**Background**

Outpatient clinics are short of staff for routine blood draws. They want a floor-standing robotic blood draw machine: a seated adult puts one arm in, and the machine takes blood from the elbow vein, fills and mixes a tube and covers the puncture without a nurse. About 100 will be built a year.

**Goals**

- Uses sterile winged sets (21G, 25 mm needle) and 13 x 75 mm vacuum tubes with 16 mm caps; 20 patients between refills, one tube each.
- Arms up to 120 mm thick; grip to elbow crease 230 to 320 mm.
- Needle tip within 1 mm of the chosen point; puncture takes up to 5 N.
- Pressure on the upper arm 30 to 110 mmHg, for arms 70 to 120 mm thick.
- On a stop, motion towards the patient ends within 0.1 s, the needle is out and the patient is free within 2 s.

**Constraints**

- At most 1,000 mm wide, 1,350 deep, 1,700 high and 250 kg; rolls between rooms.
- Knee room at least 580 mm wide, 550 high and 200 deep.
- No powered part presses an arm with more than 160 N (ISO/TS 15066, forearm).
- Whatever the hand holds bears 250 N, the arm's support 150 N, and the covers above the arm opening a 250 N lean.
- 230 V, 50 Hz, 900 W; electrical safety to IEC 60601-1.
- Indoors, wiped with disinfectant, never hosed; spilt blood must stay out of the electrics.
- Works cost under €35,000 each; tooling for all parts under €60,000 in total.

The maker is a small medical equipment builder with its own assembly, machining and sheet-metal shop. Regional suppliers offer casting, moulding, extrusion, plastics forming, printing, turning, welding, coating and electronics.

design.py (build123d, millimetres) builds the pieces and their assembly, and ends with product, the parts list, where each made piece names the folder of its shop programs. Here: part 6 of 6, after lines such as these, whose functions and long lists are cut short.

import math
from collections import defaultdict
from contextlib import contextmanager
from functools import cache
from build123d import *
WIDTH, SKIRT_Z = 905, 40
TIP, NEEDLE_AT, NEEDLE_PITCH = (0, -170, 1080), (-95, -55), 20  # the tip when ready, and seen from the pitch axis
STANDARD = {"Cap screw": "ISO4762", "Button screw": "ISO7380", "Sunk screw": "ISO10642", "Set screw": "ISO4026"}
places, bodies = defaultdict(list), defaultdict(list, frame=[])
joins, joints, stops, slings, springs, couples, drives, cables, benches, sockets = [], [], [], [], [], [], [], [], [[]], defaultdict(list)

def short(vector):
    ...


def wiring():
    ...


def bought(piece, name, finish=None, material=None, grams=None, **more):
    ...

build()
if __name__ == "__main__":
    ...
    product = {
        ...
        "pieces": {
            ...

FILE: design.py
            **bought("Light spacer", "hexagon spacer M3 x 50, male and female", "brass", "brass", 10),
            **bought("Board spacer", "hexagon spacer M3 x 10, male and female", "brass", "brass", 2),
            **bought("Castor", "levelling castor 60F, 250 kg", "white paint", "aluminium", 850),
            **bought("Recess door hinge", "cranked piano hinge 240 for a 4 mm wall", "white paint", "mild steel S235", 49),
            **bought("Recess door leaf", "cranked piano hinge 240 for a 4 mm wall", "white paint", "mild steel S235", 37),
            **bought("Rear door hinge", "cranked piano hinge 420 for a 1.5 mm wall", "white paint", "mild steel S235", 85),
            **bought("Rear door leaf", "cranked piano hinge 420 for a 1.5 mm wall", "white paint", "mild steel S235", 65),
            **bought("Recess catch", "magnet catch 6 N with reed switch, stepped", "white plastic", "ABS", 25),  # the lock holds the door; its key pulls it open with 12 N
            **bought("Rear catch", "magnet catch 40 N with reed switch", "white plastic", "ABS", 25),
            **bought("Door strap", "webbing check strap 20 wide, 430 between its eyelets", "black plastic", "fabric", 12),
            **bought("Strap nut", "ISO4032 M4"),
            **bought("Lock barrel", "key cam lock 19 x 16, quarter turn with end stops", "chrome", "zinc", 20),
            **bought("Lock plug", "key cam lock 19 x 16, quarter turn with end stops", "chrome", "zinc", 14),
            **bought("Barrel nut", "panel nut M19 x 1", "zinc steel", "steel", 3),
            **bought("Recess cam", "cranked tongue 35 for a 4 mm wall", "zinc steel", "steel", 11),
            **bought("Rear cam", "cranked tongue 35 for a 1.5 mm wall", "zinc steel", "steel", 12),
            **bought("Hood ejector", "push-out ejector 60 N x 25, cocked by closing, tripped by a solenoid 24 V 3 W", "black plastic", "ABS", 45),
            **bought("Ejector plunger", "push-out ejector 60 N x 25, cocked by closing, tripped by a solenoid 24 V 3 W", "steel", "steel", 20),
            **bought("Hood lock", "magnetic guard lock 24 V 3 W 200 N, free without power, with coded two-channel safety sensor", "#e2b714 plastic", "PA6", 150),
            **bought("Lock armature", "coded armature plate of the guard lock", "zinc steel", "steel", 36),
            **bought("Sill tape", "acrylic foam bonding tape 19 x 1", "dark grey plastic", "foam", 3),

            **bought("Cable clip", "screw-down cable clamp 35", "black plastic", "PA6", 4),
            **bought("Earth stud", "earth stud M4 with toothed lock washer, ring lug and nut", "brass", "brass", 4),
            **bought("Knob", "door knob 24, M4", "black plastic", "PA6", 8),
            **bought("Torque hinge", "one-way torque hinge 15 N m with end stops", "zinc steel", "zinc", 190),
            **bought("Hinge rotor", "one-way torque hinge 15 N m with end stops", "steel", "steel", 70),
            **bought("Stop button", "stop button 22 mm, red, two break contacts 24 V", "#d8362e plastic", "PA6", 22),
            **bought("Button nut", "panel nut M22 x 1", "steel", "steel", 4),
            **bought("Screen", "7 inch display module, HDMI, 5 V 3 W", "black plastic", "ABS", 140),
            **bought("Code reader", "barcode reader module, USB 5 V", "black plastic", "ABS", 70),
            **bought("Tube scanner", "tube barcode scanner, USB 5 V", "black plastic", "PA6", 140),
            **bought("Speaker", "loudspeaker 8 ohm 3 W", "black paint", "steel", 90),
            **bought("Fan", "fan 92 x 25, 24 V 2 W", "black plastic", "PA6", 95),
            **bought("Mains inlet", "IEC C14 mains inlet 250 V 6 A with switch, fuses and filter", "black plastic", "PA6", 110),
            **bought("Battery isolator", "two-pole rocker circuit breaker 32 V DC 30 A", "black plastic", "PA6", 75),
            **bought("Data sockets", "panel sockets RJ45 and USB", "black plastic", "PA6", 40),
            **bought("Stepper drive", "3-axis closed-loop stepper drive 24 V 3 A, CAN, with two-channel safe stop input, home inputs and brake output", "black paint", "aluminium", 520),
            **bought("Servo drive", "4-axis DC servo drive 24 V 2 A, CAN, with two-channel safe stop input, brake output and sensor inputs", "#2c4f86 paint", "aluminium", 480),
            **bought("Computer", "fanless industrial computer 24 V 60 W with CAN, audio, light outputs and watchdog", "dark grey paint", "aluminium", 2800),
            **bought("Valve island", "valve island, twelve 5/2 solenoid valves 24 V 1 W, CAN, with a safety-switched zone of spring-return valves, sealed regulators for 4.5 and 3 bar, relief at 5 bar, throttles and ejector", "aluminium", "aluminium", 1100),
            **bought("Power supply", "medical power supply 230 V to 24 V 600 W with battery charger, mains-fail signal, shutdown input and deep-discharge cut-off", "zinc steel", "aluminium", 1600),
            **bought("Safety relay", "configurable safety relay 24 V, twelve two-channel inputs, ten outputs, CAN, with 25 A contacts delayed by 1.5 s", "#e2b714 plastic", "aluminium", 480),
            **bought("Battery", "sealed lead-acid backup battery 24 V 7 Ah with fuse", "dark grey plastic", "aluminium", 4900),
            **bought("Transformer", "medical isolation transformer 230 V 1000 VA with thermal fuse", "black paint", "steel", 8500),
            **bought("Compressor", "oil-free air compressor 230 V 200 W 6 bar with pressure switch, relief valve and thermal cut-out, on rubber mounts", "aluminium", "aluminium", 6000),
            **bought("Air receiver", "air receiver 1.5 l 10 bar with check valve, filter and self-draining water trap", "aluminium", "aluminium", 900),
            **bought("Vacuum pump", "diaphragm vacuum pump 24 V 10 W with filter, trap and pressure sensor", "aluminium", "aluminium", 450),
            **bought("Sharps bin", "sharps bin 8 l", "#e8c51c plastic", "PP", 450),
            **bought("Bottle", "disinfectant bottle 1 l with air-driven dosing cap", "white plastic", "HDPE", 950),
            **{piece: {"bought": piece.replace(kind, norm)} for piece in places for kind, norm in STANDARD.items() if piece.startswith(kind)},
        },
        "bodies": bodies,
        "joins": joins,
        "joints": joints,
        "stops": stops,
        "slings": slings,
        "springs": springs,
        "couples": couples,
        "drives": drives,
        "tools": [
            {"on": "Right jaw-1", "at": list(TIP), "payload_kg": 0.05},
            {"on": "Cap pad-1", "at": short(places["Cap pad"][0].position), "payload_kg": 0.05},
            {"on": "Suction cup-1", "at": short(places["Suction cup"][0].position), "payload_kg": 0.005},
        ],
        # 230 V, 4 A: fused and switched inlet, isolation transformer, then the power supply and the compressor; earth goes to a stud of its own in the floor.
        #   From there straps bond transformer, power supply, compressor and frame, and from the frame the deck, the three doors and the three panels.
        # 24 V, 25 A, of which 22.7 at the peak: power supply or battery to the power board, which fuses the computer (2.5 A), two fans and the safety relay,
        #   and through this the hood locks, light grid, magnet and ejector (0.9 A). The supply tells the computer when the mains goes: it ends the draw,
        #   shuts down and has the supply drop the battery. The 30 A breaker beside the inlet isolates the battery for service and shipping.
        # 24 V switched, 18.8 A: through the safety relay's delayed contacts to the four drives (17.9 A), the valve island and the vacuum pump.
        # Two stop buttons, two hood locks, three door switches and the float switch trip the relay, and so does an arm in the port's light grid whose hand
        #   is off the grip switch. Five leads take its instant outputs to the drives' safe stop inputs and the valve island: in 30 ms the axes stand (3 mm
        #   on x and y, 1.2 on z) and the tourniquet and plaster press spring back. Stepper drive-2 then draws the needle back by itself (1.25 s). After 1.5 s
        #   the rail is cut, the brakes hold z and pitch, and the handle's magnet and the hood locks let go. The grippers have two-coil valves and keep their
        #   hold. A stop button then also trips the hood's ejector, and the head lifts off the arm by hand.
        # The computer reads the relay's inputs over CAN, and the magnet's contact and the two stroke sensors by their own leads. It starts with the handle
        #   gripped and at home, and asks the relay to free the magnet once needle, band and cup are back.
        # 5 V, 2 A from the computer: camera, laser, screen, code reader, tube scanner and level sensor; it also switches the three lights (24 V), feeds the
        #   speaker and reads the pump's pressure. At the set level it shuts the suction and lifts the piercer, whose sleeve shuts the blood cannula.
        # Stepper drive-1 (3 x 1.5 A): paper, needle feed, plaster feed, two fibre sensors. Stepper drive-2: transfer (1.5 A), store (2.8 A), insertion (0.6 A),
        #   two home switches. Stepper drive-3 (3 x 1.5 A): x, y, z and its brake, three home switches. Servo drive-1 (4 x 1 A): yaw, pitch and its brake,
        #   mixer, pierce, load cell. A motor's cable also carries its encoder and brake; CAN runs from the computer through the drives to the valves.
        "cables": wiring(),
        "order": benches[0],
        # The needle clamp takes a set's twin needle from the belt, turns it a quarter and gives it to the piercer, then takes its vein needle; after the draw it drops both down the chute.
        "show": [
            {"move": {"hood": 45, "handle": 90, "paper": 120, "paper reel": 56, "store": 45, "transfer": 100, "x": -144, "y": -12, "z": -55, "yaw": 45, "pitch": -20,
                      "insertion": 48, "needle feed": 223, "needle feed reel": 46}, "seconds": 1.5},
            {"move": {"x": -82, "y": 105, "z": -58, "yaw": -45, "insertion": 0, "tube grip": 3}, "seconds": 1.4},
            {"move": {"tourniquet": 70, "x": 0, "y": 20, "z": -44, "yaw": 15, "pitch": 3, "tube lift": 50}, "seconds": 1},
            {"move": {"insertion": 40, "pierce": 90, "tube grip": 0}, "seconds": 1},
            {"move": {"tourniquet": 0, "insertion": 0, "pierce": 0, "tube grip": 3, "plaster feed": 95, "plaster feed reel": 45}, "seconds": 1},
            {"move": {"x": 65, "y": 70, "z": -35, "yaw": 0, "pitch": -20, "plaster press": 50, "mixer": -180, "tube lift": 0}, "seconds": 0.8},
            {"move": {"x": -85, "y": -15, "z": -45, "plaster press": 0, "mixer": 0, "transfer": -50}, "seconds": 1.5},
            {"move": {"plaster press": 50, "transfer": -100}, "seconds": 0.5},
            {"move": {"plaster press": 0, "x": 122, "y": 92, "z": -20, "pitch": 25, "transfer": -237}, "seconds": 2.1},
            {"move": {"z": -55, "needle clamp": 2.7, "handle": 0}, "seconds": 0.9},
        ],
        "carries": [{"on": ["Cradle-1"], "newtons": 150}],  # a leaning arm
        "spec": {"size": [WIDTH, 1180, 1500], "grams": 200000, "volts": 230, "watts": 900,
                 "loads": [{"joint": "handle", "newtons": 250}]},
    }
